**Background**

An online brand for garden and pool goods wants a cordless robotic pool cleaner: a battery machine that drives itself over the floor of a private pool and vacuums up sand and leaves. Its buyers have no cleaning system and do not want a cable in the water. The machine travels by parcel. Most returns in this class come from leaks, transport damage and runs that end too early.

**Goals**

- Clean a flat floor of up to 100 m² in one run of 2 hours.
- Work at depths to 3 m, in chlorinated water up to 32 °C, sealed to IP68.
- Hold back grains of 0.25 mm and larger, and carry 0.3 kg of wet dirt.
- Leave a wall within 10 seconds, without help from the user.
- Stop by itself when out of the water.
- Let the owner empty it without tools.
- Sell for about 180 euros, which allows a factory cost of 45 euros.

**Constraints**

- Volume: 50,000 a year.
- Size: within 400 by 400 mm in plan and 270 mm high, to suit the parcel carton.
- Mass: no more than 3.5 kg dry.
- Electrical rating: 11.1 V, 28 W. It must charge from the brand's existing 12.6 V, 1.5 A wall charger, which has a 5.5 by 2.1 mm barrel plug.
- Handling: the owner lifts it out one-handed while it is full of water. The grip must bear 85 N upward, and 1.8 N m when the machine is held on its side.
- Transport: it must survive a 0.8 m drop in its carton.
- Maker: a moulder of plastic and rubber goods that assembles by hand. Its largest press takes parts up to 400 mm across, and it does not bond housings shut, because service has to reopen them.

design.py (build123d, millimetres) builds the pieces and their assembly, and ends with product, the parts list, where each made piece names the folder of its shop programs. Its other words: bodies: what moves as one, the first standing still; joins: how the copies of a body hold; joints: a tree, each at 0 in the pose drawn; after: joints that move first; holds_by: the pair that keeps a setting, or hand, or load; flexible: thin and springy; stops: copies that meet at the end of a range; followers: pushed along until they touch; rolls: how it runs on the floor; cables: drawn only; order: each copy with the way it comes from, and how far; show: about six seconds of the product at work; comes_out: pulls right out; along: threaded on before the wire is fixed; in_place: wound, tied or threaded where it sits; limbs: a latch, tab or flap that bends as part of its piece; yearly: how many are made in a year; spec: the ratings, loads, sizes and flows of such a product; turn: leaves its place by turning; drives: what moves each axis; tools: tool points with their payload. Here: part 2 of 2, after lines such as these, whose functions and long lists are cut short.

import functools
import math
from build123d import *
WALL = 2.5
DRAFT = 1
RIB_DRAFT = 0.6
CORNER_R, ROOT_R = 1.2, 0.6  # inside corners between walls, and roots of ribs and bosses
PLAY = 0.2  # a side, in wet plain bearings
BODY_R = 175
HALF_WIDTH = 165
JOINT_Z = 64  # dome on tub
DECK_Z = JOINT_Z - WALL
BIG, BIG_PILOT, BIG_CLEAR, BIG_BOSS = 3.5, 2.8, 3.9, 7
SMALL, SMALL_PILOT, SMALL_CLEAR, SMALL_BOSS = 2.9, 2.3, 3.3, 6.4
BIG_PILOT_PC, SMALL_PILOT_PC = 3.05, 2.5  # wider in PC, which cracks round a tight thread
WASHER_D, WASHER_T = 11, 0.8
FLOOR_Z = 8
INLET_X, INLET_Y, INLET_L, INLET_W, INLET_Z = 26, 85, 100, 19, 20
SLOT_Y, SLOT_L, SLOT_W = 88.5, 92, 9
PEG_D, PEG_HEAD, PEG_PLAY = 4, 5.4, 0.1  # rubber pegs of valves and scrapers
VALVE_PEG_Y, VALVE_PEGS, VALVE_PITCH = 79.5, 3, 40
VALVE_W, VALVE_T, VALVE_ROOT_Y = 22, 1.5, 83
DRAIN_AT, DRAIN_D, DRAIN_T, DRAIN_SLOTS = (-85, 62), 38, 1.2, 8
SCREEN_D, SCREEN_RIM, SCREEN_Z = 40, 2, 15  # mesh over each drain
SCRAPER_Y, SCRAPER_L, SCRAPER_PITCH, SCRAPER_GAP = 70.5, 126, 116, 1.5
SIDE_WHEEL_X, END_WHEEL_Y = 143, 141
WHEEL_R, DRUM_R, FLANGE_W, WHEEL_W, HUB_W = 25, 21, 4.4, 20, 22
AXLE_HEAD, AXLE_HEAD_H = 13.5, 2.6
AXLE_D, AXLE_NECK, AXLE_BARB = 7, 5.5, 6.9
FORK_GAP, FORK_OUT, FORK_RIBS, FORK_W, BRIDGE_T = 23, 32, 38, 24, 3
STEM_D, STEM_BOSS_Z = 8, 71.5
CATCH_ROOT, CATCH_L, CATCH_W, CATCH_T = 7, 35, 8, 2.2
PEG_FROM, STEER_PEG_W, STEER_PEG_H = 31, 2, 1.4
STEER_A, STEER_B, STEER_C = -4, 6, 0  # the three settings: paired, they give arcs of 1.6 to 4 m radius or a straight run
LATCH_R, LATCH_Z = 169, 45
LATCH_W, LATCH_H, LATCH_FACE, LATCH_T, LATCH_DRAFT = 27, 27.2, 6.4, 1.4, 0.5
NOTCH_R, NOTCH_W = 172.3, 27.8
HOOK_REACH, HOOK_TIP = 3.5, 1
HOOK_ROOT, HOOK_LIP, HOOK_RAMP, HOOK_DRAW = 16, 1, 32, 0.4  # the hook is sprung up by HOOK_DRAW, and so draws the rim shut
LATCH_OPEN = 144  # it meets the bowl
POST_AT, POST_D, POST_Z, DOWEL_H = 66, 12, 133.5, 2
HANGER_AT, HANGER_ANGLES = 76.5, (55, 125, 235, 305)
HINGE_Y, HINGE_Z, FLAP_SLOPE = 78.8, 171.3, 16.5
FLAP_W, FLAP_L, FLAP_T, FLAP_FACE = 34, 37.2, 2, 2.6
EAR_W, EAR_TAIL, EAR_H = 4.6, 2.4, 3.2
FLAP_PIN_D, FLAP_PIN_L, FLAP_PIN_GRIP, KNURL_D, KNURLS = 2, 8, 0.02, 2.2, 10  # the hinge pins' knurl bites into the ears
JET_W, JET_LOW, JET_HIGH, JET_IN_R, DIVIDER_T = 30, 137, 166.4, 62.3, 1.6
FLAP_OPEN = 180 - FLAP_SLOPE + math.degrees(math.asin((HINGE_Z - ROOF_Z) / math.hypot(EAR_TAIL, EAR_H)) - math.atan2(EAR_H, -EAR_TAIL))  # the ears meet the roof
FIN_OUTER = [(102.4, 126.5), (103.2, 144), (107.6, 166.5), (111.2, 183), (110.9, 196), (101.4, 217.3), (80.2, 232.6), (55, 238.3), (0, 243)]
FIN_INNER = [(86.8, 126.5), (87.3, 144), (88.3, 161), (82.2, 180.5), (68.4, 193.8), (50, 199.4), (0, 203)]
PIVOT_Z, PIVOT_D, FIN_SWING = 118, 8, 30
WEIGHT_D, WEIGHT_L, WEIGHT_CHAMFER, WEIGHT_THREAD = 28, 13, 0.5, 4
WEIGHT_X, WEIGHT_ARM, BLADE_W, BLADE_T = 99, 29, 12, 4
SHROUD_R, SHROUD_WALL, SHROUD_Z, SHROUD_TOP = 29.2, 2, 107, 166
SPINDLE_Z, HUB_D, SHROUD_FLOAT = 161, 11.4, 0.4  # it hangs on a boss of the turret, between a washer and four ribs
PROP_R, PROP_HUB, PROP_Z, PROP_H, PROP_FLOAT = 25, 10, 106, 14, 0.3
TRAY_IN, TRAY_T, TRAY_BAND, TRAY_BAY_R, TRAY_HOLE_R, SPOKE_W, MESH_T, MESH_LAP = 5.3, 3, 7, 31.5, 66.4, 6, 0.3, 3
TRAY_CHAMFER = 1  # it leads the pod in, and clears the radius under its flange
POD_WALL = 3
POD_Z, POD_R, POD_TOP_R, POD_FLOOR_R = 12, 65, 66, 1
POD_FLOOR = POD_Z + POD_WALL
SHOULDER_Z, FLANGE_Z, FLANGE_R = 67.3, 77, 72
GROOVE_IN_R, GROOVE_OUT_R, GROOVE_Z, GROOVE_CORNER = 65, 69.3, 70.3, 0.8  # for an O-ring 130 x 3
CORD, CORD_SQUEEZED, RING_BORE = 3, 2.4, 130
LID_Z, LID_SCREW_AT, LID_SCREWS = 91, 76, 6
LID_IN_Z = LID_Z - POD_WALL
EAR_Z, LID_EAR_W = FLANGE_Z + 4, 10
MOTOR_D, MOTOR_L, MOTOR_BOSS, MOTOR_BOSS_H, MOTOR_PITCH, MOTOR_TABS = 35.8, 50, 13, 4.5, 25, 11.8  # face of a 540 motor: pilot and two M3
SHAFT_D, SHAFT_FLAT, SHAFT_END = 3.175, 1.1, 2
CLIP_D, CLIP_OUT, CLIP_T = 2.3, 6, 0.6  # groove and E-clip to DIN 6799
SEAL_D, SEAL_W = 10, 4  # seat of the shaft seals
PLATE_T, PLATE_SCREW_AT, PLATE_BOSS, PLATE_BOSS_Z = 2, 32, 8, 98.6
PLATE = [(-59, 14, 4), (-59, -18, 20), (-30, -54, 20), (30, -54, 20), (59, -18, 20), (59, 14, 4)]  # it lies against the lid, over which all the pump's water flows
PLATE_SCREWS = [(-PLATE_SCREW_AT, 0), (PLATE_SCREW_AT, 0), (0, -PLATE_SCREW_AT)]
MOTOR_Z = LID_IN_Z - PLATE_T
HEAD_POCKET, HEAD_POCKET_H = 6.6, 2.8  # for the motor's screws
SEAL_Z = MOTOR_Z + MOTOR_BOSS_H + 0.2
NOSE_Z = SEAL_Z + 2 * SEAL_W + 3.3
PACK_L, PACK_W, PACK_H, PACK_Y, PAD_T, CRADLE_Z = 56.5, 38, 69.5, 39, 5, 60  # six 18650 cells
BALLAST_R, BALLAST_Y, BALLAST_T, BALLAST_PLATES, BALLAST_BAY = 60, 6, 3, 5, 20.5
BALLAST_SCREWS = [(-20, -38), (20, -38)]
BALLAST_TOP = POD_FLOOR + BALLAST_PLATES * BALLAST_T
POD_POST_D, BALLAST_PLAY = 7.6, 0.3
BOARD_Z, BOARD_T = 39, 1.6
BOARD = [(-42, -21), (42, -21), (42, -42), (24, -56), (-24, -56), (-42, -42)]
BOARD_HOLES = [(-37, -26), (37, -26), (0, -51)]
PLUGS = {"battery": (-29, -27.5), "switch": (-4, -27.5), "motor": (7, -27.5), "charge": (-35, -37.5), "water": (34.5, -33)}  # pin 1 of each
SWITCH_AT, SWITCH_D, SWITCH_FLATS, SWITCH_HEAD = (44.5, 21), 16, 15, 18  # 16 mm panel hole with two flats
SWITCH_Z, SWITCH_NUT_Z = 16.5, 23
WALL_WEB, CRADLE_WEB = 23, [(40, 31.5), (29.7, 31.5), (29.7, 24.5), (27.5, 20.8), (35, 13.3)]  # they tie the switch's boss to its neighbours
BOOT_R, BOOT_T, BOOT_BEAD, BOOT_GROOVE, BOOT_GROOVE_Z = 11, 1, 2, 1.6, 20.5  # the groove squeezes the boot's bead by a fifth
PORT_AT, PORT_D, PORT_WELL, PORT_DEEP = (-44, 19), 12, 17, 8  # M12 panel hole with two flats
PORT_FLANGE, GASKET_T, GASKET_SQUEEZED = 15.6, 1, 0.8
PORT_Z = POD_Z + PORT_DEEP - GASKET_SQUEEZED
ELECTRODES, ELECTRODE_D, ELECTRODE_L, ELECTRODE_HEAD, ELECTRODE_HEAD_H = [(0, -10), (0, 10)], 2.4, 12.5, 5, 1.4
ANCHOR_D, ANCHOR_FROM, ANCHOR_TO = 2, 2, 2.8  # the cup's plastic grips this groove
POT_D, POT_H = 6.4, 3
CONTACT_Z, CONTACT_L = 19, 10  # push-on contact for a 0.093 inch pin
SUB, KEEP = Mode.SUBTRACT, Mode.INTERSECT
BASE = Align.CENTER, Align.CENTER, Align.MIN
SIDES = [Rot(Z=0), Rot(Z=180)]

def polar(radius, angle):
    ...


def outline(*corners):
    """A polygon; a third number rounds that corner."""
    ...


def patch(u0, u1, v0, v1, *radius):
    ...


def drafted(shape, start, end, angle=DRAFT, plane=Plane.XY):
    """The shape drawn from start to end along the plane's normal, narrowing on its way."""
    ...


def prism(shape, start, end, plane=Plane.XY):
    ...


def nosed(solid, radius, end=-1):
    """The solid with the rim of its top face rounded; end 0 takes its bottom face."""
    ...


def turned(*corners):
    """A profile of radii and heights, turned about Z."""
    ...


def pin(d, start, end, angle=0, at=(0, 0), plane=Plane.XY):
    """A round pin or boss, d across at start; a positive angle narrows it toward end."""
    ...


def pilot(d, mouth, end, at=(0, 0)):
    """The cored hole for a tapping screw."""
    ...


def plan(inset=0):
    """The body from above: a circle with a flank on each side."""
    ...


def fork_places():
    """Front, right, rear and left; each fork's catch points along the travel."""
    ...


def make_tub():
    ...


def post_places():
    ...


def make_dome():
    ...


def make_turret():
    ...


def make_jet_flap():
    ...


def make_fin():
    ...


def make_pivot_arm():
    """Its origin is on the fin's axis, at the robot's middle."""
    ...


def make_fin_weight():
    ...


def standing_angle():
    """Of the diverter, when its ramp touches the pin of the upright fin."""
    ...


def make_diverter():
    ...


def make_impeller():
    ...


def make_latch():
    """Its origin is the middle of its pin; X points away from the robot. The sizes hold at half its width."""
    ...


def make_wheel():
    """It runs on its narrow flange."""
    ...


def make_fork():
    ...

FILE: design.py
@functools.cache
def make_axle():
    grip, neck = FORK_OUT + PLAY, (FORK_OUT + FORK_GAP) / 2
    with BuildPart() as axle:
        add(turned((0, -AXLE_HEAD_H), (3.5, -AXLE_HEAD_H, 6), (AXLE_HEAD / 2, -1.4, 0.6), (AXLE_HEAD / 2, 0), (AXLE_D / 2, 0), (AXLE_D / 2, neck - 1), (AXLE_NECK / 2, neck),
                   (AXLE_NECK / 2, grip), (AXLE_BARB / 2, grip), (AXLE_BARB / 2, grip + 0.8), (AXLE_NECK / 2 - 0.1, grip + 4), (0, grip + 4)))
        add(prism(patch(-1, 1, grip - 12, grip + 6, 0.9), -5, 5, Plane.XZ), mode=SUB)  # the barbed end is split
        for side in (1, -1):
            add(prism(patch(-5, 5, side * 2.2, side * 5), grip, grip + 5), mode=SUB)
        add(pin(3, grip + 4, 2, RIB_DRAFT), mode=SUB)
    return axle.part


def tray_plan(inset):
    """Four lobes between the wheel wells."""
    bay = TRAY_BAY_R + inset
    with BuildSketch() as sketch:
        add(plan(TRAY_IN + inset))
        with PolarLocations(END_WHEEL_Y + 30, 4):
            SlotCenterToCenter(60, 2 * bay, mode=SUB)
        fillet([corner for corner in sketch.vertices() if abs(min(abs(corner.X), abs(corner.Y)) - bay) < 0.01 and max(abs(corner.X), abs(corner.Y)) > END_WHEEL_Y + 1], 8 - inset / 2 if inset < TRAY_BAND else 3)
    return sketch.sketch


def mesh_plan():
    with BuildSketch() as sketch:
        add(tray_plan(TRAY_BAND - MESH_LAP))
        Circle(TRAY_HOLE_R + TRAY_BAND - MESH_LAP, mode=SUB)
    return sketch.sketch


@functools.cache
def make_filter_mesh():
    with BuildPart() as mesh:
        extrude(mesh_plan(), MESH_T)
    return mesh.part


@functools.cache
def make_filter_tray():
    with BuildSketch() as windows:
        add(tray_plan(TRAY_BAND))
        Circle(TRAY_HOLE_R + TRAY_BAND, mode=SUB)
        with PolarLocations(BODY_R / 2, 4, 45):
            Rectangle(BODY_R, SPOKE_W, mode=SUB)
    with BuildPart() as tray:
        with BuildSketch():
            add(tray_plan(0))
            Circle(TRAY_HOLE_R, mode=SUB)
            add(windows.sketch, mode=SUB)
            with PolarLocations(LATCH_R + 4.5, 4, 45):
                RectangleRounded(10, NOTCH_W + 9, 1, mode=SUB)
        extrude(amount=TRAY_T)
        chamfer(tray.edges().filter_by(GeomType.CIRCLE).filter_by(lambda edge: abs(edge.radius - TRAY_HOLE_R) < 0.01).sort_by(Axis.Z)[-1], TRAY_CHAMFER)
        add(make_filter_mesh(), mode=SUB)
    return tray.part


def rubber_peg(way):
    """It snaps through a hole in one wall of the tub."""
    return turned((0, 0), (PEG_D / 2, 0), (PEG_D / 2, way * WALL), (PEG_HEAD / 2, way * WALL), (PEG_HEAD / 2, way * (WALL + 0.6)), (1.2, way * (WALL + 3.5)), (0, way * (WALL + 3.5)))


@functools.cache
def make_inlet_flap():
    """Its origin lies at its middle peg, on its seat."""
    with BuildPart() as flap:
        add(prism(patch(-INLET_L / 2, INLET_L / 2, -4.5, VALVE_W - 4.5, 3), 0, VALVE_T))
        add(pin(1.6, -INLET_L, INLET_L, at=(VALVE_ROOT_Y - VALVE_PEG_Y, VALVE_T), plane=Plane.YZ), mode=SUB)  # it bends along this groove
        with GridLocations(VALVE_PITCH, 0, VALVE_PEGS, 1):
            add(rubber_peg(-1))
    return flap.part


@functools.cache
def make_drain_valve():
    """Suction holds it shut; the weight of the water opens it when the robot is lifted out."""
    with BuildPart() as valve:
        add(turned((0, 0), (DRAIN_D / 2, 0), (DRAIN_D / 2, -DRAIN_T / 2), (PEG_D, -DRAIN_T), (0, -DRAIN_T)))
        add(rubber_peg(1))
    return valve.part


@functools.cache
def make_drain_mesh():
    """It keeps the dirt in while the water runs out."""
    with BuildPart() as mesh:
        Cylinder(SCREEN_D / 2, MESH_T, align=BASE)
    return mesh.part


@functools.cache
def make_scraper():
    with BuildPart() as scraper:
        low = SCRAPER_GAP - FLOOR_Z
        add(prism(outline((-2.5, 0), (-2.5, -2, 0.5), (-1, -2.4, 0.5), (-0.5, low), (0.5, low), (1, -2.4, 0.5), (2.5, -2, 0.5), (2.5, 0)), -SCRAPER_L / 2, SCRAPER_L / 2, Plane.YZ))
        with GridLocations(SCRAPER_PITCH, 0, 2, 1):
            add(rubber_peg(1))
    return scraper.part


def lid_screw_places():
    return PolarLocations(0, LID_SCREWS, 30)


def ear_plan(at, d):
    return outline((GROOVE_OUT_R + 1, -d / 2), (at + d / 2, -d / 2, d / 2 - 0.2), (at + d / 2, d / 2, d / 2 - 0.2), (GROOVE_OUT_R + 1, d / 2))


@functools.cache
def make_water_electrode():
    with BuildPart() as electrode:
        add(turned((0, 0), (ELECTRODE_HEAD / 2, 0, 0.3), (ELECTRODE_HEAD / 2, ELECTRODE_HEAD_H, 0.3), (ELECTRODE_D / 2, ELECTRODE_HEAD_H, 0.2), (ELECTRODE_D / 2, ELECTRODE_L, 0.3), (0, ELECTRODE_L)))
        add(turned((ANCHOR_D / 2, ANCHOR_FROM), (ELECTRODE_D, ANCHOR_FROM), (ELECTRODE_D, ANCHOR_TO), (ANCHOR_D / 2, ANCHOR_TO)), mode=SUB)
    return electrode.part


def switch_barrel(play):
    with BuildSketch() as section:
        Circle(SWITCH_D / 2 + play)
        Rectangle(2 * SWITCH_D, SWITCH_FLATS + 2 * play, mode=KEEP)
    return section.sketch


def switch_seat():
    """The switch's boss from above, with the webs that tie it to the battery's cradle and to the wall."""
    boss = BOOT_R + BOOT_GROOVE / 2 + WALL
    with BuildSketch() as seat:
        add(outline(*CRADLE_WEB, SWITCH_AT))
        with Locations(Location(SWITCH_AT, math.degrees(math.atan2(*SWITCH_AT[::-1])))):
            Circle(boss)
            Rectangle(2 * boss, WALL_WEB, align=(Align.MIN, Align.CENTER))
        fillet([corner for corner in seat.vertices() if abs(math.dist((corner.X, corner.Y), SWITCH_AT) - boss) < 0.01], CORNER_R)
    return seat.sketch


def pod_room():
    """The inside of the cup, round the battery's cradle and the bosses of switch and socket, with every corner rounded."""
    inner, inner_top, cradle, near = POD_R - POD_WALL, POD_TOP_R - POD_WALL, PACK_L / 2 + 0.3, PACK_Y - PACK_W / 2 - 0.3
    low = POD_FLOOR - 1
    with BuildPart() as room:
        add(Rot(Z=-90) * turned((0, POD_FLOOR), (inner, POD_FLOOR), (inner_top + 0.1, FLANGE_Z - 2), (0, FLANGE_Z - 2)))
        for side in (1, -1):
            rib = outline(*[(side * x, *rest) for x, *rest in ((12, near), (12, near - 2.4), (cradle + 2.4, near - 2.4, 9), (cradle + 2.4, inner), (cradle, inner), (cradle, near, 6.6))])
            add([drafted(rib, low, CRADLE_Z, RIB_DRAFT), drafted(patch(side * 14, side * 16, near + PACK_W + 0.6, POD_R), low, POD_FLOOR + 20, RIB_DRAFT)], mode=SUB)
            fillet(room.edges(Select.NEW).filter_by_position(Axis.Z, POD_FLOOR + 1, FLANGE_Z), CORNER_R)
        add([drafted(switch_seat(), low, SWITCH_NUT_Z), pin(PORT_WELL + 5.2, low, POD_Z + PORT_DEEP + WALL, DRAFT, PORT_AT)], mode=SUB)
        fillet(room.edges(Select.NEW).filter_by_position(Axis.Z, POD_FLOOR + 1, FLANGE_Z), CORNER_R)
        fillet(room.edges().group_by(Axis.Z)[0], POD_FLOOR_R)
    return room.part


@functools.cache
def make_pod_cup():
    with BuildPart() as cup:
        add(turned((0, POD_Z), (POD_R, POD_Z, 4), (POD_TOP_R, SHOULDER_Z, POD_WALL / 2), (FLANGE_R + 0.2, SHOULDER_Z), (FLANGE_R, FLANGE_Z), (GROOVE_OUT_R + 0.1, FLANGE_Z), (GROOVE_OUT_R, GROOVE_Z, GROOVE_CORNER),
                   (GROOVE_IN_R, GROOVE_Z, GROOVE_CORNER), (GROOVE_IN_R - 0.1, FLANGE_Z - 2), (0, FLANGE_Z - 2)))
        add(pod_room(), mode=SUB)
        with lid_screw_places():
            add(drafted(ear_plan(LID_SCREW_AT, SMALL_BOSS), SHOULDER_Z, FLANGE_Z))
            fillet(cup.edges(Select.NEW).filter_by_position(Axis.Z, SHOULDER_Z + 1, FLANGE_Z - 1), CORNER_R)
            add(pilot(SMALL_PILOT, FLANGE_Z, SHOULDER_Z, (LID_SCREW_AT, 0)), mode=SUB)
        with Locations(*BALLAST_SCREWS):
            add(pin(POD_POST_D, POD_FLOOR - 0.5, BALLAST_TOP - 1, RIB_DRAFT))
            fillet(cup.edges(Select.NEW), BALLAST_PLAY)
            add(pilot(BIG_PILOT, BALLAST_TOP, POD_FLOOR), mode=SUB)
        with Locations(*BOARD_HOLES):
            add(pin(POD_POST_D, POD_FLOOR - 0.5, BOARD_Z, RIB_DRAFT))
            fillet(cup.edges(Select.NEW), BALLAST_PLAY)
            add(pilot(SMALL_PILOT, BOARD_Z, BOARD_Z - 10), mode=SUB)
            add(pin(PEG_D - 0.3, POD_Z, BOARD_Z - 13, RIB_DRAFT), mode=SUB)
        with Locations(PORT_AT):
            add(nosed(pin(PORT_WELL, POD_Z, POD_Z + PORT_DEEP, RIB_DRAFT), ROOT_R), mode=SUB)
            add(pin(PORT_D + 0.2, POD_Z, POD_Z + PORT_DEEP + WALL) & prism(patch(-10, 10, -5.6, 5.6), POD_Z, POD_Z + 20), mode=SUB)
        with Locations(SWITCH_AT):  # the switch is sunk and clamped on a hard seat; the groove round the seat takes the boot
            near, far = BOOT_R - BOOT_GROOVE / 2, BOOT_R + BOOT_GROOVE / 2
            add(turned((0, POD_Z - 1), (far + 0.1, POD_Z - 1), (far - 0.03, BOOT_GROOVE_Z, 0.4), (near + 0.03, BOOT_GROOVE_Z, 0.4), (near - 0.03, SWITCH_Z, 0.5), (0, SWITCH_Z)), mode=SUB)
            add(drafted(switch_barrel(0.15), SWITCH_Z, SWITCH_NUT_Z, RIB_DRAFT), mode=SUB)
        with Locations(*[(x, y, POD_Z) for x, y in ELECTRODES]):
            add(pin(POT_D + 3.4, POD_WALL - 0.5, POD_WALL + POT_H + 0.5, DRAFT))  # a well for the potting
            fillet(cup.edges(Select.NEW), ROOT_R)
            add(pin(POT_D, POD_WALL, POD_WALL + POT_H + 0.5, -DRAFT), mode=SUB)
            add(make_water_electrode(), mode=SUB)
    return cup.part


@functools.cache
def make_pod_lid():
    rim_in, rim_out, low = GROOVE_IN_R + 0.4, GROOVE_OUT_R - 0.3, GROOVE_Z + CORD_SQUEEZED
    seals, pocket = SEAL_Z + 2 * SEAL_W, LID_IN_Z + HEAD_POCKET_H
    with BuildPart() as lid:
        add(turned((0, LID_Z), (rim_out - 0.8, LID_Z, 5), (rim_out - 0.5, EAR_Z, 0.8), (FLANGE_R - 0.1, EAR_Z), (FLANGE_R, FLANGE_Z), (rim_out, FLANGE_Z), (rim_out - 0.1, low),
                   (rim_in, low), (rim_in - 0.3, LID_IN_Z, 2), (0, LID_IN_Z)))
        with lid_screw_places():
            add(drafted(ear_plan(LID_SCREW_AT, LID_EAR_W), FLANGE_Z, EAR_Z))
            add(pin(SMALL_CLEAR, FLANGE_Z, EAR_Z, -DRAFT, (LID_SCREW_AT, 0)), mode=SUB)
            add(drafted(patch(7, 60, -1, 1), LID_Z, LID_Z + 5, DRAFT) & turned((0, LID_Z), (60, LID_Z), (60, LID_Z + 1), (45, LID_Z + 5), (0, LID_Z + 5)))
        with Locations(*[Rot(Z=angle) for angle in HANGER_ANGLES]):
            add(drafted(ear_plan(HANGER_AT, LID_EAR_W), FLANGE_Z, EAR_Z))
            add(pin(BIG_CLEAR, FLANGE_Z, EAR_Z, -DRAFT, (HANGER_AT, 0)), mode=SUB)
        add(pin(SEAL_D + 2 * POD_WALL, LID_Z, NOSE_Z, DRAFT))
        add(pin(MOTOR_BOSS + 2 * POD_WALL, LID_Z, SEAL_Z + WALL, DRAFT))
        with GridLocations(MOTOR_PITCH, 0, 2, 1):
            add(pin(HEAD_POCKET + 2 * WALL, LID_Z, pocket + WALL + 0.2, DRAFT))
            add(pin(HEAD_POCKET, LID_IN_Z, pocket, DRAFT), mode=SUB)
        add(turned((0, LID_IN_Z), (MOTOR_BOSS / 2 + 0.5, LID_IN_Z), (MOTOR_BOSS / 2 + 0.05, LID_IN_Z + 0.5), (MOTOR_BOSS / 2 + 0.05, SEAL_Z), (SEAL_D / 2 + 0.3, SEAL_Z), (SEAL_D / 2, SEAL_Z + 0.8),
                   (SEAL_D / 2, seals), (3.8, seals), (3.7, seals + 1), (2.3, seals + 1), (2.3, NOSE_Z), (0, NOSE_Z)), mode=SUB)  # pilot of the motor, seat of the seals
        with Locations(*PLATE_SCREWS):
            add(pin(PLATE_BOSS, LID_Z, PLATE_BOSS_Z, DRAFT))
            add(pilot(SMALL_PILOT_PC, LID_IN_Z, PLATE_BOSS_Z - WALL), mode=SUB)
    return lid.part


@functools.cache
def make_motor_plate():
    with BuildPart() as plate:
        with BuildSketch():
            add(outline(*PLATE))
            Circle(MOTOR_BOSS / 2 + 0.1, mode=SUB)
            with GridLocations(MOTOR_PITCH, 0, 2, 1):
                Circle(1.7, mode=SUB)
            with Locations(*PLATE_SCREWS):
                Circle(SMALL_CLEAR / 2, mode=SUB)
        extrude(amount=PLATE_T)
    return plate.part


def ballast_plan():
    with BuildSketch() as sketch:
        with Locations(Rot(Z=90)):
            Circle(BALLAST_R)
            Circle(BALLAST_BAY, mode=SUB)
        add(patch(-70, 70, BALLAST_Y, 70), mode=SUB)
        fillet(sketch.vertices(), 3)
    return sketch.sketch


@functools.cache
def make_ballast_plate():
    with BuildPart() as ballast:
        with BuildSketch():
            add(ballast_plan())
            with Locations(*BALLAST_SCREWS, *BOARD_HOLES):
                Circle(POD_POST_D / 2 + BALLAST_PLAY, mode=SUB)
        extrude(amount=BALLAST_T)
    return ballast.part


def board_plan():
    return outline(*[(x, y, 2) for x, y in BOARD])


@functools.cache
def make_control_board():
    with BuildPart() as board:
        with BuildSketch():
            add(board_plan())
            with Locations(*BOARD_HOLES):
                Circle(1.6, mode=SUB)
        extrude(amount=BOARD_T)
    return board.part


PAD = [(-22, -13, 3), (22, -13, 3), (22, 13, 3), (-22, 13, 3)]


@functools.cache
def make_battery_pad():
    with BuildPart() as pad:
        extrude(outline(*PAD), PAD_T)
    return pad.part


@functools.cache
def make_switch_boot():
    """A cap over the switch, sealed by the bead on its skirt. Its origin is on the switch's seat."""
    inner, outer, bead, top = BOOT_R - 0.6, BOOT_R + 0.6, BOOT_BEAD / 2, BOOT_GROOVE_Z - SWITCH_Z
    with BuildPart() as boot:
        add(turned((0, -2.5), (inner, -2.5, 0.8), (inner, 1.2), (BOOT_R - bead, 2), (BOOT_R - bead, 2.5), (inner + 0.1, top), (outer - 0.1, top), (BOOT_R + bead, 2.5), (BOOT_R + bead, 2), (outer, 1.2),
                   (outer, -2.5 - BOOT_T, 1.8), (0, -2.5 - BOOT_T)))
    return boot.part


@functools.cache
def make_port_cap():
    """A hollow plug with a sealing bead and a pull tab, tethered by a peg under a post of the board."""
    plug = PORT_WELL / 2 + 0.1
    dx, dy = BOARD_HOLES[0][0] - PORT_AT[0], BOARD_HOLES[0][1] - PORT_AT[1]
    with BuildPart() as cap:
        with BuildSketch():
            Circle(plug + 2)
            SlotCenterPoint((dx / 2, dy / 2), (dx, dy), 7)
            SlotCenterPoint((3, 6), (6, 12), 9)
        extrude(amount=-1.5)
        add(turned((plug - 1.8, 0), (plug, 0), (plug, 2.2), (plug + 0.35, 3, 0.6), (plug - 0.7, 4.8), (plug - 1.8, 4.8)))
        add(pin(PEG_D, 0, 6, 1.5, at=(dx, dy)))
    return cap.part


# Bought parts
@functools.cache
def make_screw(d, length, head, high, point):
    """A pan head screw with a cross recess."""
    with BuildPart() as screw:
        add(turned((0, high), (head / 2, high, high / 2), (head / 2, 0), (d / 2, 0), (d / 2, point - length), (max(d / 2 - point / 2, 0.35), -length), (0, -length)))
        with PolarLocations(0, 2, 0, 180):
            add(drafted(patch(-head / 4, head / 4, -0.45, 0.45), high, high / 3, 5), mode=SUB)
    return screw.part


@functools.cache
def make_washer():
    with BuildPart() as washer:
        Cylinder(WASHER_D / 2, WASHER_T, align=BASE)
        Cylinder(1.85, WASHER_T, align=BASE, mode=SUB)
    return washer.part


@functools.cache
def make_nut(d, flats, high):
    with BuildPart() as nut:
        with BuildSketch():
            RegularPolygon(flats / 2, 6, major_radius=False, rotation=30)
            Circle(d / 2, mode=SUB)
        extrude(amount=high)
    return nut.part


@functools.cache
def make_flap_pin():
    root = FLAP_PIN_D / 2 - 0.05
    with BuildPart() as hinge_pin:
        Cylinder(FLAP_PIN_D / 2, FLAP_PIN_L, align=BASE)
        chamfer(hinge_pin.edges().filter_by(GeomType.CIRCLE), 0.2)
        with PolarLocations(0, KNURLS, 180 / KNURLS):
            add(prism(outline((root, -0.15), (KNURL_D / 2, 0), (root, 0.15)), 0.8, EAR_W))
    return hinge_pin.part


@functools.cache
def make_contact():
    """A slit sleeve, closed a little further than its pin, with a crimp barrel."""
    bore, sleeve = ELECTRODE_D / 2 - 0.03, POD_Z + ELECTRODE_L - CONTACT_Z + 0.5
    with BuildPart() as contact:
        add(turned((bore + 0.2, 0), (bore + 0.4, 0), (bore + 0.4, sleeve), (1, sleeve + 1), (1, CONTACT_L), (0, CONTACT_L), (0, sleeve), (bore, sleeve), (bore, 0.5)))
        with PolarLocations(0, 2, 0, 180):
            add(prism(patch(-0.2, 0.2, -2, 2), 0, sleeve - 0.5), mode=SUB)
    return contact.part


def make_motor():
    with BuildPart() as motor:
        add(turned((0, MOTOR_BOSS_H), (MOTOR_BOSS / 2, MOTOR_BOSS_H, 0.4), (MOTOR_BOSS / 2, 0), (MOTOR_D / 2, 0, 0.9), (MOTOR_D / 2, 7 - MOTOR_L), (MOTOR_D / 2 - 0.5, 7 - MOTOR_L),
                   (MOTOR_D / 2 - 0.5, -MOTOR_L), (MOTOR_BOSS / 2, -MOTOR_L), (MOTOR_BOSS / 2, -MOTOR_L - 3), (0, -MOTOR_L - 3)))
        add(pin(SHAFT_D + 0.04, 2 - MOTOR_L, MOTOR_BOSS_H), mode=SUB)
        with GridLocations(2 * MOTOR_TABS, 0, 2, 1):
            add(prism(patch(-0.2, 0.2, -1.8, 1.8), -MOTOR_L - 6, -MOTOR_L))
        with GridLocations(MOTOR_PITCH, 0, 2, 1):
            add(pin(3, -6, 0), mode=SUB)
    return motor.part

def make_motor_shaft():
    seat = PROP_Z - MOTOR_Z
    top = seat + PROP_H + PROP_FLOAT
    with BuildPart() as shaft:
        add(pin(SHAFT_D, 2.05 - MOTOR_L, top + CLIP_T + SHAFT_END))
        chamfer(shaft.edges().sort_by(Axis.Z)[-1], 0.4)
        add(prism(patch(SHAFT_FLAT, 5, -5, 5), seat, top + CLIP_T + SHAFT_END), mode=SUB)
        for low in (seat - CLIP_T, top - 0.05):
            add(turned((CLIP_D / 2, low), (SHAFT_D, low), (SHAFT_D, low + CLIP_T + 0.05), (CLIP_D / 2, low + CLIP_T + 0.05)), mode=SUB)
    return shaft.part


@functools.cache
def make_clip():
    with BuildPart() as clip:
        with BuildSketch():
            Circle(CLIP_OUT / 2)
            Circle(CLIP_D / 2, mode=SUB)
            add(outline((0, -0.97), (0.7, -0.97), (CLIP_OUT / 2, -1.1), (CLIP_OUT / 2, 1.1), (0.7, 0.97), (0, 0.97)), mode=SUB)
        extrude(amount=CLIP_T)
    return clip.part


@functools.cache
def make_shaft_seal():
    """As sold: tight in its seat and on the shaft."""
    shaft, seat = SHAFT_D / 2 - 0.15, SEAL_D / 2 + 0.1
    with BuildPart() as seal:
        add(turned((shaft + 0.7, 0), (seat, 0), (seat, SEAL_W - 0.3), (seat - 0.3, SEAL_W), (seat - 1, SEAL_W), (seat - 1, 1.1), (shaft + 1.3, 1.1), (shaft + 1.3, 3.6), (shaft + 0.6, 3.6), (shaft, 2.8)))
    return seal.part


def make_seal_ring():
    with BuildPart() as ring:
        Torus((RING_BORE + CORD) / 2, CORD / 2)
    return ring.part


def make_battery():
    with BuildPart() as pack:
        extrude(patch(-PACK_L / 2, PACK_L / 2, -PACK_W / 2, PACK_W / 2, 9.5), PACK_H)
        fillet(pack.edges().filter_by(Plane.XY), 1.5)
    return pack.part


def make_switch():
    with BuildPart() as switch:
        add(turned((6.1, 2), (SWITCH_HEAD / 2 - 0.8, 2), (SWITCH_HEAD / 2, 1.2), (SWITCH_HEAD / 2, 0), (7, 0), (7, -26), (0, -26), (0, -3), (6.1, -3)))
        add(prism(switch_barrel(0), -15, 0) - pin(13, -15, 0))
        with GridLocations(8, 0, 2, 1):
            add(prism(patch(-0.25, 0.25, -1.4, 1.4), -33, -26))
    return switch.part


def make_button():
    with BuildPart() as button:
        add(turned((0, -0.5), (6, -0.5), (6, 2.3, 0.25), (0, 2.3)))
    return button.part


def make_charge_socket():
    with BuildPart() as socket:
        add(pin(PORT_D, -14, 0) & prism(patch(-10, 10, -5.5, 5.5), -14, 0))
        add(pin(PORT_FLANGE, 0, 2))
        add(turned((1.05, -8), (3.15, -8), (3.15, 2), (0, 2), (0, 1), (1.05, 1)), mode=SUB)  # for a 5.5 x 2.1 barrel plug
        with GridLocations(6, 0, 2, 1):
            add(prism(patch(-0.2, 0.2, -1.1, 1.1), -18.5, -14))
    return socket.part


def make_socket_gasket():
    with BuildPart() as gasket:
        Cylinder(PORT_FLANGE / 2, GASKET_T)
        Cylinder(PORT_D / 2, GASKET_T, mode=SUB)
    return gasket.part


@functools.cache
def make_potting():
    with BuildPart() as potting:
        add(pin(POT_D, 0, POT_H, -DRAFT))
        add(pin(ELECTRODE_D, 0, POT_H), mode=SUB)
    return potting.part


DOWN = Rot(X=180)
ARMS = [side * Pos(0, 0, PIVOT_Z) for side in SIDES]
LATCHES = [Rot(Z=angle) * Pos(LATCH_R, 0, LATCH_Z) for angle in (45, 135, 225, 315)]
FLAPS = [side * Pos(0, HINGE_Y, HINGE_Z) * Rot(X=FLAP_SLOPE) for side in SIDES]
FLAP_PINS = [place * Rot(Y=side * 90) * Pos(0, 0, FLAP_W / 2 - EAR_W - 0.3) for place in FLAPS for side in (1, -1)]
SWITCH = Pos(*SWITCH_AT, SWITCH_Z) * DOWN
PORT = Pos(*PORT_AT, PORT_Z) * DOWN

if __name__ == "__main__":
    big_screw, small_screw = make_screw(BIG, 13, 6.6, 2.9, 2.8), make_screw(SMALL, 9.5, 5.5, 2.4, 2.3)
    assembly = Compound(children=[
        Location() * make_tub(),  # Tub-1
        Location() * make_dome(),  # Dome-1
        Location() * make_turret(),  # Turret-1
        *[place * make_jet_flap() for place in FLAPS],  # Jet flap
        *[place * make_flap_pin() for place in FLAP_PINS],  # Flap pin
        Location() * make_fin(),  # Fin-1
        *[place * make_pivot_arm() for place in ARMS],  # Pivot arm
        *[place * Pos(WEIGHT_X, 0, -WEIGHT_ARM) * Rot(Y=-90) * make_fin_weight() for place in ARMS],  # Fin weight
        *[place * Pos(WEIGHT_X + BLADE_T, 0, -WEIGHT_ARM) * Rot(Y=90) * make_screw(4, 12, 8, 3.1, 0.5) for place in ARMS],  # Weight screw, thread lock
        *[place * make_latch() for place in LATCHES],  # Latch
        *[place * make_fork() for place in fork_places()],  # Fork
        *[place * Pos(0, 0, WHEEL_R) * Rot(Y=90) * make_wheel() for place in fork_places()],  # Wheel
        *[place * Pos(-FORK_OUT / 2, 0, WHEEL_R) * Rot(Y=90) * make_axle() for place in fork_places()],  # Axle
        *[place * Pos(0, 0, STEM_BOSS_Z + PLAY) * make_washer() for place in fork_places()],  # Fork washer
        *[place * Pos(0, 0, STEM_BOSS_Z + PLAY + WASHER_T) * big_screw for place in fork_places()],  # Fork screw
        *[side * Pos(INLET_X, VALVE_PEG_Y, INLET_Z) * make_inlet_flap() for side in SIDES],  # Inlet flap
        *[side * Pos(*DRAIN_AT, FLOOR_Z) * make_drain_valve() for side in SIDES],  # Drain valve
        *[side * Pos(*DRAIN_AT, SCREEN_Z) * make_drain_mesh() for side in SIDES],  # Drain mesh
        *[side * Pos(INLET_X, SCRAPER_Y, FLOOR_Z) * make_scraper() for side in SIDES],  # Scraper
        Pos(0, 0, JOINT_Z) * make_filter_tray(),  # Filter tray-1
        Pos(0, 0, JOINT_Z) * make_filter_mesh(),  # Filter mesh-1
        Rot(Z=standing_angle()) * make_diverter(),  # Diverter-1
        Pos(0, 0, SPINDLE_Z) * DOWN * make_washer(),  # Diverter washer-1
        Pos(0, 0, SPINDLE_Z - WASHER_T) * DOWN * big_screw,  # Diverter screw-1
        *[place * Pos(0, 0, POST_Z - WALL) * DOWN * big_screw for place in post_places()],  # Turret screw
        *[Pos(*polar(HANGER_AT, angle), FLANGE_Z) * DOWN * big_screw for angle in HANGER_ANGLES],  # Pod screw
        Location() * make_pod_cup(),  # Pod cup-1
        Location() * make_pod_lid(),  # Pod lid-1
        Pos(0, 0, GROOVE_Z + CORD_SQUEEZED / 2) * make_seal_ring(),  # Seal ring-1
        *[place * Pos(LID_SCREW_AT, 0, EAR_Z) * make_screw(SMALL, 13, 5.5, 2.4, 2.3) for place in lid_screw_places()],  # Lid screw
        *[Pos(0, 0, SEAL_Z + k * SEAL_W) * make_shaft_seal() for k in range(2)],  # Shaft seal
        Pos(0, 0, MOTOR_Z) * make_motor(),  # Pump motor-1
        Pos(0, 0, MOTOR_Z) * make_motor_shaft(),  # Motor shaft-1
        Pos(0, 0, MOTOR_Z) * make_motor_plate(),  # Motor plate-1
        *[side * Pos(MOTOR_PITCH / 2, 0, MOTOR_Z + PLATE_T) * make_screw(3, 5, 5.6, 2.4, 0.4) for side in SIDES],  # Motor screw, thread lock
        *[Pos(x, y, MOTOR_Z) * DOWN * small_screw for x, y in PLATE_SCREWS],  # Plate screw
        *[Pos(0, 0, z) * make_clip() for z in (PROP_Z - CLIP_T, PROP_Z + PROP_H + PROP_FLOAT)],  # Impeller clip
        Pos(0, 0, PROP_Z) * make_impeller(),  # Impeller-1
        Pos(0, PACK_Y, POD_FLOOR) * make_battery(),  # Battery-1
        Pos(0, PACK_Y, POD_FLOOR + PACK_H) * make_battery_pad(),  # Battery pad-1
        *[Pos(0, 0, POD_FLOOR + k * BALLAST_T) * make_ballast_plate() for k in range(BALLAST_PLATES)],  # Ballast plate
        *[Pos(x, y, BALLAST_TOP) * make_washer() for x, y in BALLAST_SCREWS],  # Ballast washer
        *[Pos(x, y, BALLAST_TOP + WASHER_T) * big_screw for x, y in BALLAST_SCREWS],  # Ballast screw
        Pos(0, 0, BOARD_Z) * make_control_board(),  # Control board-1
        *[Pos(x, y, BOARD_Z + BOARD_T) * small_screw for x, y in BOARD_HOLES],  # Board screw
        *[Pos(x, y, POD_Z) * make_water_electrode() for x, y in ELECTRODES],  # Water electrode
        *[Pos(x, y, POD_FLOOR) * make_potting() for x, y in ELECTRODES],  # Electrode potting
        *[Pos(x, y, CONTACT_Z) * make_contact() for x, y in ELECTRODES],  # Electrode contact
        SWITCH * make_switch(),  # Power switch-1
        SWITCH * make_button(),  # Switch button-1
        Pos(*SWITCH_AT, SWITCH_NUT_Z) * make_nut(SWITCH_D, 18, 3),  # Switch nut-1
        Pos(*SWITCH_AT, SWITCH_Z) * make_switch_boot(),  # Switch boot-1
        PORT * make_charge_socket(),  # Charge socket-1
        Pos(*PORT_AT, PORT_Z + GASKET_SQUEEZED / 2) * make_socket_gasket(),  # Socket gasket-1
        Pos(*PORT_AT, POD_Z + PORT_DEEP + WALL) * make_nut(PORT_D, 14, 4.3),  # Socket nut-1
        Pos(*PORT_AT, POD_Z) * make_port_cap(),  # Port cap-1
    ])


def copies(name, count):
    return [f"{name}-{k + 1}" for k in range(count)]


def made(folder, material, finish, **more):
    return {"folder": folder, "material": material, "finish": finish, **more}


def stainless(name):
    return {"bought": name, "material": "stainless steel 316", "finish": "stainless steel"}


def thread(male, d, pitch, start, end, x=0):
    return {"male": male, "d": d, "pitch": pitch, "from": [x, 0, start], "to": [x, 0, end]}


def line(place, axis):
    """Through the origin of that place, along one of its axes."""
    return {"at": list(place.position), "axis": list((place * Pos(*axis)).position - place.position)}


def hinge(name, on, moves, place, axis, **more):
    return {"name": name, "type": "hinge", "on": on, "moves": moves, **line(place, axis), **more}


def lead(d, colour, *way):
    """A wire in the pod through these points; it leaves the first and meets the last along its own line."""
    ways = [Vector(way[min(k + 1, len(way) - 1)]) - Vector(way[max(k - 1, 0)]) for k in range(len(way))]
    return {"d": d, "finish": f"{colour} plastic", "through": [["top", list(point), list(along.normalized())] for point, along in zip(way, ways)]}


def plug(name, number, pitch):
    """The way down onto one pin of a plug on the board."""
    x, y = PLUGS[name]
    return [(x + (number - 1) * pitch, y, BOARD_Z + BOARD_T + high) for high in (16, 0)]


def tag(at, half, number, z):
    """The way up from one of the two tags of a panel part."""
    return [(at[0] + (2 * number - 1) * half, at[1], z + high) for high in (0, 6)]


POWER, SIGNAL = 1.8, 1.3  # wires of 0.5 and 0.25 square millimetres
NV, VH, XH, PH = 5, 3.96, 2.5, 2  # pitches of the JST plugs; no two plugs share series and pin count
TAG_Z = MOTOR_Z - MOTOR_L - 4.5
BLACK, TURQUOISE, SMOKED = "#121214 plastic", "#62c8dc plastic", "smoked #8f8785 plastic"
MOTOR = "brushed DC motor 540 with neodymium magnets, 12 V, 36 W, 3500 rpm, 0.07 N m continuous, suppressed, with long stainless shaft, flatted and grooved"
PUSH_SWITCH = "panel push button 16 mm, latching, IP68, 5 A, 7 N to press"
WEIGHT_SCREW, MOTOR_SCREW = "Weight screw, thread lock", "Motor screw, thread lock"  # a dry nylon patch, which does no harm to PC
CORNERS = ["rear right", "rear left", "front left", "front right"]
WHEELS = ["front", "right", "rear", "left"]
OPEN = {f"{corner} latch": 90 for corner in CORNERS}

product = {
    "name": "Cordless robotic pool cleaner",
    "yearly": 50000,
    "pieces": {
        "Tub": made("tub", "ABS", BLACK),
        "Dome": made("dome", "PC", "smoked #161519 plastic"),
        "Turret": made("turret", "ABS", BLACK),
        "Jet flap": made("jet_flap", "acetal (POM)", TURQUOISE),
        "Fin": made("fin", "PC", SMOKED),
        "Pivot arm": made("pivot_arm", "acetal (POM)", BLACK),
        "Fin weight": made("fin_weight", "stainless steel 316", "stainless steel", threads=[thread(False, WEIGHT_THREAD, 0.7, 0, WEIGHT_L)]),
        "Latch": made("latch", "acetal (POM)", TURQUOISE, flexible=True),
        "Fork": made("fork", "ABS", BLACK),
        "Wheel": made("wheel", "PP", BLACK),
        "Axle": made("axle", "acetal (POM)", BLACK),
        "Inlet flap": made("inlet_flap", "silicone", "grey rubber"),
        "Drain valve": made("drain_valve", "silicone", "black rubber"),  # its whole lip bends open, and has no joint
        "Scraper": made("scraper", "TPE", "black rubber"),
        "Filter tray": made("filter_tray", "PP", "#3a3a3c plastic"),
        "Filter mesh": made("filter_mesh", "fabric", "#8a8a8c fabric"),
        "Drain mesh": made("drain_mesh", "fabric", "#8a8a8c fabric"),
        "Diverter": made("diverter", "acetal (POM)", "white plastic"),
        "Impeller": made("impeller", "PP-GF30", "#e8dcb0 plastic"),
        "Pod cup": made("pod_cup", "ABS", "#55565a plastic"),
        "Pod lid": made("pod_lid", "PC", "clear grey plastic"),
        "Motor plate": made("motor_plate", "aluminium 5052-H32", "black anodised aluminium"),
        "Ballast plate": made("ballast_plate", "galvanised steel DX51D", "zinc steel"),
        "Battery pad": made("battery_pad", "foam", "black foam"),
        "Control board": made("control_board", "FR4", "green"),
        "Water electrode": made("water_electrode", "stainless steel 316", "stainless steel"),
        "Switch boot": made("switch_boot", "silicone", "black rubber"),
        "Port cap": made("port_cap", "silicone", "black rubber"),
        "Pump motor": {"bought": MOTOR, "material": "steel", "finish": "zinc steel", "grams": 165, "threads": [thread(False, 3, 0.5, 0, -4, side * MOTOR_PITCH / 2) for side in (1, -1)]},
        "Motor shaft": {**stainless(MOTOR), "grams": 6},
        "Shaft seal": {"bought": "rotary shaft seal 3.17 x 10 x 4, NBR, greased", "material": "rubber NBR", "finish": "black rubber", "grams": 0.6},
        "Seal ring": {"bought": f"ORING {RING_BORE}x{CORD}", "material": "silicone", "finish": "white rubber"},
        "Battery": {"bought": "lithium-ion battery pack 3S2P 18650, 11.1 V 7.0 Ah, with protection circuit and thermistor", "finish": "blue plastic", "grams": 315},
        "Power switch": {**stainless(PUSH_SWITCH), "grams": 14, "threads": [thread(True, SWITCH_D, 1, 0, -15)]},
        "Switch button": {**stainless(PUSH_SWITCH), "grams": 2},
        "Switch nut": {"bought": "panel nut M16x1", "material": "brass", "finish": "nickel", "grams": 2.4, "threads": [thread(False, SWITCH_D, 1, 0, 3)]},
        "Charge socket": {"bought": "sealed DC barrel socket, panel 5.5 x 2.1, M12, 24 V 3 A", "material": "PA6-GF30", "finish": "black plastic", "grams": 3, "threads": [thread(True, PORT_D, 1, 0, -14)]},
        "Socket nut": {"bought": "panel nut M12x1", "material": "brass", "finish": "nickel", "grams": 2, "threads": [thread(False, PORT_D, 1, 0, 4.3)]},
        "Socket gasket": {"bought": f"flat gasket {PORT_D} x {PORT_FLANGE} x {GASKET_T}, silicone", "material": "silicone", "finish": "white rubber", "grams": 0.1},
        "Electrode potting": {"bought": "two-part epoxy potting resin", "material": "resin", "finish": "black plastic", "grams": 0.1},
        "Impeller clip": stainless(f"DIN6799 {CLIP_D}"),
        "Flap pin": {**stainless(f"half-knurled hinge pin for plastics, {FLAP_PIN_D} x {FLAP_PIN_L}"), "grams": 0.2},
        "Electrode contact": {"bought": "crimp socket contact for a 2.4 mm (0.093 in) pin, 0.25 mm2", "material": "phosphor bronze", "finish": "tin", "grams": 0.3, "flexible": True},
        WEIGHT_SCREW: stainless("ISO7045 M4x12"),
        MOTOR_SCREW: stainless("ISO7045 M3x5"),
        "Lid screw": stainless("TAPPING 2.9x13"),
        **{f"{place} screw": stainless("TAPPING 3.5x13") for place in ("Fork", "Turret", "Diverter", "Pod", "Ballast")},
        **{f"{place} screw": stainless("TAPPING 2.9x9.5") for place in ("Plate", "Board")},
        **{f"{place} washer": {**stainless("large washer ISO7093 M3.5, 11 x 0.8"), "grams": 0.5} for place in ("Fork", "Diverter", "Ballast")},
    },
    "bodies": {
        "tub": ["Tub-1"],
        "top": ["Dome-1", "Turret-1", *copies("Turret screw", 4), "Diverter washer-1", "Diverter screw-1", *copies("Pod screw", 4), "Pod cup-1", "Pod lid-1", "Seal ring-1", *copies("Lid screw", LID_SCREWS),
                *copies("Shaft seal", 2), "Pump motor-1", "Motor plate-1", *copies(MOTOR_SCREW, 2), *copies("Plate screw", 3), "Battery-1", "Battery pad-1",
                *copies("Ballast plate", BALLAST_PLATES), *copies("Ballast washer", 2), *copies("Ballast screw", 2), "Control board-1", *copies("Board screw", 3),
                *copies("Water electrode", 2), *copies("Electrode potting", 2), *copies("Electrode contact", 2),
                "Power switch-1", "Switch nut-1", "Switch boot-1", "Charge socket-1", "Socket gasket-1", "Socket nut-1", "Port cap-1"],
        "rotor": ["Motor shaft-1", *copies("Impeller clip", 2), "Impeller-1"],
        "diverter": ["Diverter-1"],
        "fin": ["Fin-1", *copies("Pivot arm", 2), *copies("Fin weight", 2), *copies(WEIGHT_SCREW, 2)],
        "rear flap": ["Jet flap-1", "Flap pin-1", "Flap pin-2"],
        "front flap": ["Jet flap-2", "Flap pin-3", "Flap pin-4"],
        "button": ["Switch button-1"],
        **{f"{corner} latch": [f"Latch-{k + 1}"] for k, corner in enumerate(CORNERS)},
        **{f"{WHEELS[k]} fork": [f"{piece}-{k + 1}" for piece in ("Fork", "Axle", "Fork washer", "Fork screw")] for k in (0, 2)},
        **{f"{name} wheel": [f"Wheel-{k + 1}"] for k, name in enumerate(WHEELS)},
    },
    "joins": [
        *[[f"Axle-{k}", f"Fork-{k}", "snap"] for k in (1, 2, 3, 4)],
        *[[rubber, "Tub-1", "snap"] for rubber in copies("Inlet flap", 2) + copies("Drain valve", 2) + copies("Scraper", 2)],
        *[[latch, "Tub-1", "snap"] for latch in copies("Latch", 4)],
        *[[f"Flap pin-{k + 1}", f"Jet flap-{k // 2 + 1}", "press"] for k in range(4)],
        *[["Fin-1", arm, "snap"] for arm in copies("Pivot arm", 2)],
        ["Filter tray-1", "Filter mesh-1", "weld"],  # ultrasonic, once the frame has shrunk
        *[[mesh, "Tub-1", "weld"] for mesh in copies("Drain mesh", 2)],
        *[["Pod cup-1", electrode, "overmould"] for electrode in copies("Water electrode", 2)],
        *[[potting, "Pod cup-1", "glue"] for potting in copies("Electrode potting", 2)],
        *[[f"Electrode contact-{k}", f"Water electrode-{k}", "clamp"] for k in (1, 2)],
        *[[clip, "Motor shaft-1", "snap"] for clip in copies("Impeller clip", 2)],
        ["Switch boot-1", "Pod cup-1", "press"],
        *[[seal, "Pod lid-1", "press"] for seal in copies("Shaft seal", 2)],
        ["Filter tray-1", "Tub-1", "rests"],
        ["Battery pad-1", "Battery-1", "glue"],  # self-adhesive
        ["Port cap-1", "Pod cup-1", "press"],  # its plug is pulled out to charge and its peg stays in
    ],
    "joints": [
        {"name": "top", "type": "slide", "on": "tub", "moves": "top", "at": [0, 0, JOINT_Z], "axis": [0, 0, 1], "range": [0, 70], "comes_out": True, "after": OPEN, "holds_by": "hand"},
        hinge("impeller", "top", "rotor", Pos(0, 0, MOTOR_Z), (0, 0, 1)),
        hinge("diverter", "top", "diverter", Pos(0, 0, SHROUD_Z), (0, 0, 1)),
        hinge("fin", "top", "fin", ARMS[0], (1, 0, 0), range=[-FIN_SWING, FIN_SWING], holds_by="load"),
        *[hinge(f"{end} flap", "top", f"{end} flap", place, (1, 0, 0), range=[0, round(FLAP_OPEN, 1)], holds_by="load") for end, place in zip(("rear", "front"), FLAPS)],
        {"name": "button", "type": "slide", "on": "top", "moves": "button", "at": list(SWITCH.position), "axis": [0, 0, 1], "range": [0, 2.5]},
        *[hinge(f"{corner} latch", "tub", f"{corner} latch", LATCHES[k], (0, 1, 0), range=[0, LATCH_OPEN], holds_by=[f"{corner} hook", "Dome-1"]) for k, corner in enumerate(CORNERS)],
        *[hinge(f"{WHEELS[k]} steering", "tub", f"{WHEELS[k]} fork", fork_places()[k] * Pos(0, 0, DECK_Z), (0, 0, 1), range=[STEER_A, STEER_B], holds_by=[f"Fork-{k + 1}", "Tub-1"]) for k in (0, 2)],
        *[hinge(f"{name} wheel", "tub" if k % 2 else f"{name} fork", f"{name} wheel", fork_places()[k] * Pos(0, 0, WHEEL_R), (1, 0, 0)) for k, name in enumerate(WHEELS)],
    ],
    "limbs": [
        *[{"name": f"{corner} hook", "of": f"Latch-{k + 1}", "box": [[-HOOK_REACH - 1, -LATCH_W / 2 - 1, HOOK_ROOT], [LATCH_FACE + 1, LATCH_W / 2 + 1, LATCH_H + HOOK_TIP + 1]],
           **line(LATCHES[k] * Pos(LATCH_FACE - LATCH_T / 2, 0, HOOK_ROOT), (0, 1, 0)), "range": [0, 14]} for k, corner in enumerate(CORNERS)],
        *[{"name": f"{WHEELS[k]} catch", "of": f"Fork-{k + 1}", "box": [[-CATCH_W / 2 - 0.5, CATCH_ROOT + 0.5, DECK_Z - CATCH_T - 0.5], [CATCH_W / 2 + 0.5, CATCH_L + 1, DECK_Z + STEER_PEG_H + 1]],
           **line(fork_places()[k] * Pos(0, CATCH_ROOT + 0.5, DECK_Z - CATCH_T / 2), (-1, 0, 0)), "range": [0, 5]} for k in (0, 2)],
        *[{"name": f"{end} inlet", "of": f"Inlet flap-{k + 1}", "box": [[-INLET_L / 2 - 1, VALVE_ROOT_Y - VALVE_PEG_Y, -0.5], [INLET_L / 2 + 1, VALVE_W, VALVE_T + 0.5]],
           **line(SIDES[k] * Pos(INLET_X, VALVE_ROOT_Y, INLET_Z + 0.3), (1, 0, 0)), "range": [0, 50]} for k, end in enumerate(("rear", "front"))],
    ],
    "stops": [
        *[{"joint": f"{corner} latch", "at": LATCH_OPEN, "between": [f"Latch-{k + 1}", "Tub-1"]} for k, corner in enumerate(CORNERS)],
        *[{"joint": "fin", "at": side * FIN_SWING, "between": ["Fin weight-1", "Dome-1"]} for side in (1, -1)],
        *[{"joint": f"{end} flap", "at": at, "between": [f"Jet flap-{k + 1}", "Turret-1"]} for k, end in enumerate(("rear", "front")) for at in (0, round(FLAP_OPEN, 1))],
        *[{"joint": f"{WHEELS[k]} steering", "at": at, "between": [f"Fork-{k + 1}", "Tub-1"]} for k in (0, 2) for at in (STEER_A, STEER_B)],
    ],
    "followers": [
        {"joint": "diverter", "between": ["Diverter-1", "Pivot arm-1", "Pivot arm-2"], "toward": 1, "runs_on": 360},  # the pump's swirl drives it, not a spring or a weight
        *[{"joint": f"{corner} hook", "between": [f"{corner} hook", "Dome-1"], "toward": -1} for corner in CORNERS],
        *[{"joint": f"{WHEELS[k]} catch", "between": [f"{WHEELS[k]} catch", "Tub-1"], "toward": -1} for k in (0, 2)],
    ],
    "rolls": {"along": [0, -1, 0], "wheels": [[f"{name} wheel", f"Wheel-{k + 1}"] for k, name in enumerate(WHEELS)]},  # the jet pushes it, and no wheel is driven
    "drives": [{"joint": "impeller", "by": ["Pump motor-1", "Motor shaft-1"], "rated": 0.07, "peak": 0.2, "speed": 21000}],
    "tools": [{"on": "Tub-1", "at": [INLET_X, INLET_Y, INLET_Z], "payload_kg": 0.3}],
    # Battery rail, 11.1 V (12.6 V full), 2.5 A running and 5 A fused: pack > J1 > fuse > J3 > push switch > J4 > pump motor > MOSFET > shunt > pack.
    # Charge rail, 12.6 V, 1.5 A from the plug-in charger: socket > J2 > two MOSFETs back to back > fuse > pack, whose own circuit protects the cells.
    # Logic rail, 5 V, 50 mA from the board's regulator, fed by the push switch or the charger: controller, buzzer, lamp, the pack's thermistor (J1) and the water electrodes (J5).
    # The push switch cuts motor and logic; the controller stops the motor in air, on a stall and on a low or hot pack, and for 3 s in every 2 minutes, which unloads the reversing cam.
    # Switched off and on the charger, it turns the MOSFETs on only between 0 and 45 C, lights the lamp, and turns them off once a second to see that the charger is still there.
    "cables": [
        *[lead(d, colour, (-17, PACK_Y - PACK_W / 2, 70 - 3 * k), (-19, 13, 70 - 3 * k), (-26 + 2 * k, 0, 70 - 3 * k), (-28 + 3.5 * k, -19, 68 - 2 * k), *plug("battery", k + 1, VH))
          for k, (d, colour) in enumerate([(POWER, "black"), (SIGNAL, "white"), (POWER, "red")])],
        *[lead(POWER, "red", *tag(SWITCH_AT, 4, k, SWITCH_Z + 33), (36 + 4 * k, 4, 69), (20 + 2 * k, -19 - 3 * k, 71), (3 + 3 * k, -25 - 2 * k, 68), *plug("switch", k + 1, VH)) for k in (0, 1)],
        *[lead(SIGNAL, colour, *tag(PORT_AT, 3, k, PORT_Z + 18.5), (-45 + 4 * k, 2, 60), (-39 + 3 * k, -28, 64), *plug("charge", k + 1, XH)) for k, colour in enumerate(("black", "red"))],
        lead(POWER, "red", (-MOTOR_TABS, 1.8, TAG_Z), (-MOTOR_TABS + 1, 4.5, TAG_Z - 0.5), (-5, 5.5, 29), (4, 5.5, 29), (14, 8, TAG_Z), (20, 5, 35), (22, 0, 48), (17, -15, 63), (10, -23, 64), *plug("motor", 1, NV)),
        lead(POWER, "black", (MOTOR_TABS, -1.8, TAG_Z), (MOTOR_TABS + 1, -4.5, TAG_Z), (19, -6, 33), (23, -6, 40), (23.5, -7, 50), (20.5, -15, 62), (14, -23, 64), *plug("motor", 2, NV)),
        *[lead(SIGNAL, "yellow", (x, y, CONTACT_Z + CONTACT_L), (x + 0.3, y, 31), (x + 5, 1.1 * y, 33.8), (16, 1.2 * y, 33.8), (27, y, 36), (32 + 2 * k, 0.6 * y - 5, 48), (34 + 2 * k, -24, 62), *plug("water", k + 1, PH))
          for k, (x, y) in enumerate(ELECTRODES)],
    ],
    "order": [
        {"group": "cup", "steps": [
            {"put": ["Pod cup-1"]},
            {"put": copies("Water electrode", 2), "from": [0, 0, -1], "travel": 15},  # they stand in the mould, and the cup is moulded round them
            {"put": copies("Electrode potting", 2), "in_place": "poured"},
            {"put": copies("Electrode contact", 2), "from": [0, 0, 1], "travel": 65},
            {"put": ["Power switch-1", "Switch button-1"], "from": [0, 0, -1], "travel": 45},
            {"put": ["Switch nut-1"], "from": [0, 0, 1], "travel": 70},
            {"put": ["Switch boot-1"], "from": [0, 0, -1], "travel": 15},
            {"put": ["Socket gasket-1"], "from": [0, 0, -1], "travel": 15},
            {"put": ["Charge socket-1"], "from": [0, 0, -1], "travel": 35},
            {"put": ["Socket nut-1"], "from": [0, 0, 1], "travel": 60},
            {"put": ["Port cap-1"], "from": [0, 0, -1], "travel": 12},
            *[{"put": [plate], "from": [0, 0, 1], "travel": 70} for plate in copies("Ballast plate", BALLAST_PLATES)],
            {"put": copies("Ballast washer", 2), "from": [0, 0, 1], "travel": 55},
            {"put": copies("Ballast screw", 2), "from": [0, 0, 1], "travel": 65},
            {"put": ["Control board-1"], "from": [0, 0, 1], "travel": 45},
            {"put": copies("Board screw", 3), "from": [0, 0, 1], "travel": 50},
            {"put": ["Battery-1"], "from": [0, 0, 1], "travel": 70},
            {"put": ["Battery pad-1"], "from": [0, 0, 1], "travel": 15},
            {"put": ["Seal ring-1"], "from": [0, 0, 1], "travel": 30},
            {"group": "lid", "steps": [
                {"put": ["Pod lid-1"]},
                *[{"put": [seal], "from": [0, 0, -1], "travel": 25} for seal in copies("Shaft seal", 2)[::-1]],
                {"group": "motor", "steps": [
                    {"put": ["Pump motor-1", "Motor shaft-1"]},
                    {"put": ["Motor plate-1"], "from": [0, 0, 1], "travel": 50},
                    {"put": copies(MOTOR_SCREW, 2), "from": [0, 0, 1], "travel": 50}]},
                {"put": ["@motor"], "from": [0, 0, -1], "travel": 55},
                {"put": copies("Plate screw", 3), "from": [0, 0, -1], "travel": 70}]},
            {"put": ["@lid"], "from": [0, 0, 1], "travel": 80},
            {"put": copies("Lid screw", LID_SCREWS), "from": [0, 0, 1], "travel": 30},
            {"put": ["Impeller clip-1"], "from": [-1, 0, 0], "travel": 10},
            {"put": ["Impeller-1"], "from": [0, 0, 1], "travel": 25},
            {"put": ["Impeller clip-2"], "from": [-1, 0, 0], "travel": 10}]},
        {"group": "top", "steps": [
            {"put": ["Dome-1"]},
            {"put": ["Diverter-1"], "from": [0, 0, 1], "travel": 40},
            *[step for k, side in ((1, 1), (2, -1)) for step in (
                {"group": f"arm {k}", "steps": [
                    {"put": [f"Pivot arm-{k}"]},
                    {"put": [f"Fin weight-{k}"], "from": [0, 1, 0], "travel": 35},
                    {"put": [f"{WEIGHT_SCREW}-{k}"], "from": [side, 0, 0], "travel": 15}]},
                {"put": [f"@arm {k}"], "from": [0, 0, 1], "travel": 70})],
            {"put": ["Turret-1"], "from": [0, 0, 1], "travel": 65},
            {"put": copies("Turret screw", 4), "from": [0, 0, -1], "travel": 90},
            {"put": ["Diverter washer-1"], "from": [0, 0, -1], "travel": 105},
            {"put": ["Diverter screw-1"], "from": [0, 0, -1], "travel": 115},
            {"put": ["@cup"], "from": [0, 0, -1], "travel": 65},
            {"put": copies("Pod screw", 4), "from": [0, 0, -1], "travel": 85},
            {"put": copies("Jet flap", 2), "from": [0, 0, 1], "travel": 45},
            *[{"put": [f"Flap pin-{k + 1}"], "from": line(place, (0, 0, 1))["axis"], "travel": 12} for k, place in enumerate(FLAP_PINS)]]},
        {"put": ["Tub-1"]},
        *[step for k, side in ((1, -1), (2, 1), (3, 1), (4, -1)) for step in (
            {"group": f"wheel {k}", "steps": [
                {"put": [f"Fork-{k}"]},
                {"put": [f"Wheel-{k}"], "from": [0, 0, -1], "travel": 45},
                {"put": [f"Axle-{k}"], "from": [side, 0, 0], "travel": 42}]},
            {"put": [f"@wheel {k}"], "from": [0, 0, -1], "travel": 70})],
        {"put": copies("Fork washer", 4), "from": [0, 0, 1], "travel": 10},
        {"put": copies("Fork screw", 4), "from": [0, 0, 1], "travel": 20},
        {"put": copies("Inlet flap", 2), "from": [0, 0, 1], "travel": 60},
        {"put": copies("Scraper", 2) + copies("Drain valve", 2), "from": [0, 0, -1], "travel": 20},
        {"put": copies("Drain mesh", 2), "from": [0, 0, 1], "travel": 60},
        {"group": "filter", "steps": [{"put": ["Filter mesh-1"]}, {"put": ["Filter tray-1"], "from": [0, 0, 1], "travel": 10}]},
        {"put": ["@filter"], "from": [0, 0, 1], "travel": 20},
        {"put": ["@top"], "from": [0, 0, 1], "travel": 75},
        *[{"put": [f"Latch-{k + 1}"], "turn": {**line(place, (0, 1, 0)), "angle": 90}, "from": [0, 0, -1], "travel": 15}
          for k, place in enumerate(LATCHES)],
        {"put": ["Fin-1"], "from": [0, 0, 1], "travel": 75},
    ],
    "show": [
        {"move": {"impeller": 720, "rear flap": 70, "front inlet": 40, "rear inlet": 40}, "seconds": 0.7},
        {"move": {"impeller": 2520, "roll": 300, "fin": -FIN_SWING}, "seconds": 1.8},
        {"move": {"impeller": 3600, "fin": 0, "rear flap": 0, "front flap": 70}, "seconds": 1},
        {"move": {"impeller": 5400, "roll": 0, "fin": FIN_SWING}, "seconds": 1.8},
        {"move": {"impeller": 6120, "fin": 0, "front flap": 0, "front inlet": 0, "rear inlet": 0}, "seconds": 0.7},
    ],
    "spec": {
        "size": [2 * HALF_WIDTH, 2 * BODY_R, FIN_OUTER[-1][1]], "grams": 3000,
        "volts": 11.1, "watts": 28, "run_hours": 2, "rpm": 3500, "ip": 68, "depth_m": 3, "use": "pool, wet, outdoor",
        "flows": [{"of": "water", "bar": 0.03, "in": [INLET_X, SLOT_Y, FLOOR_Z + 4], "out": [JET_W / 4, HINGE_Y - 4, (JET_LOW + JET_HIGH) / 2], "open": {"rear inlet": 45, "rear flap": 70}, "bore": 8}],
        "loads": [{"on": "Fin-1", "newtons": 85, "way": [0, 0, 1], "at": [0, 0, FIN_INNER[-1][1]]},  # lifted out with its 5.3 litres of water and its dirt
                  {"joint": "fin", "newton_metres": 1.8}],  # held on its side by the fin
    },
}
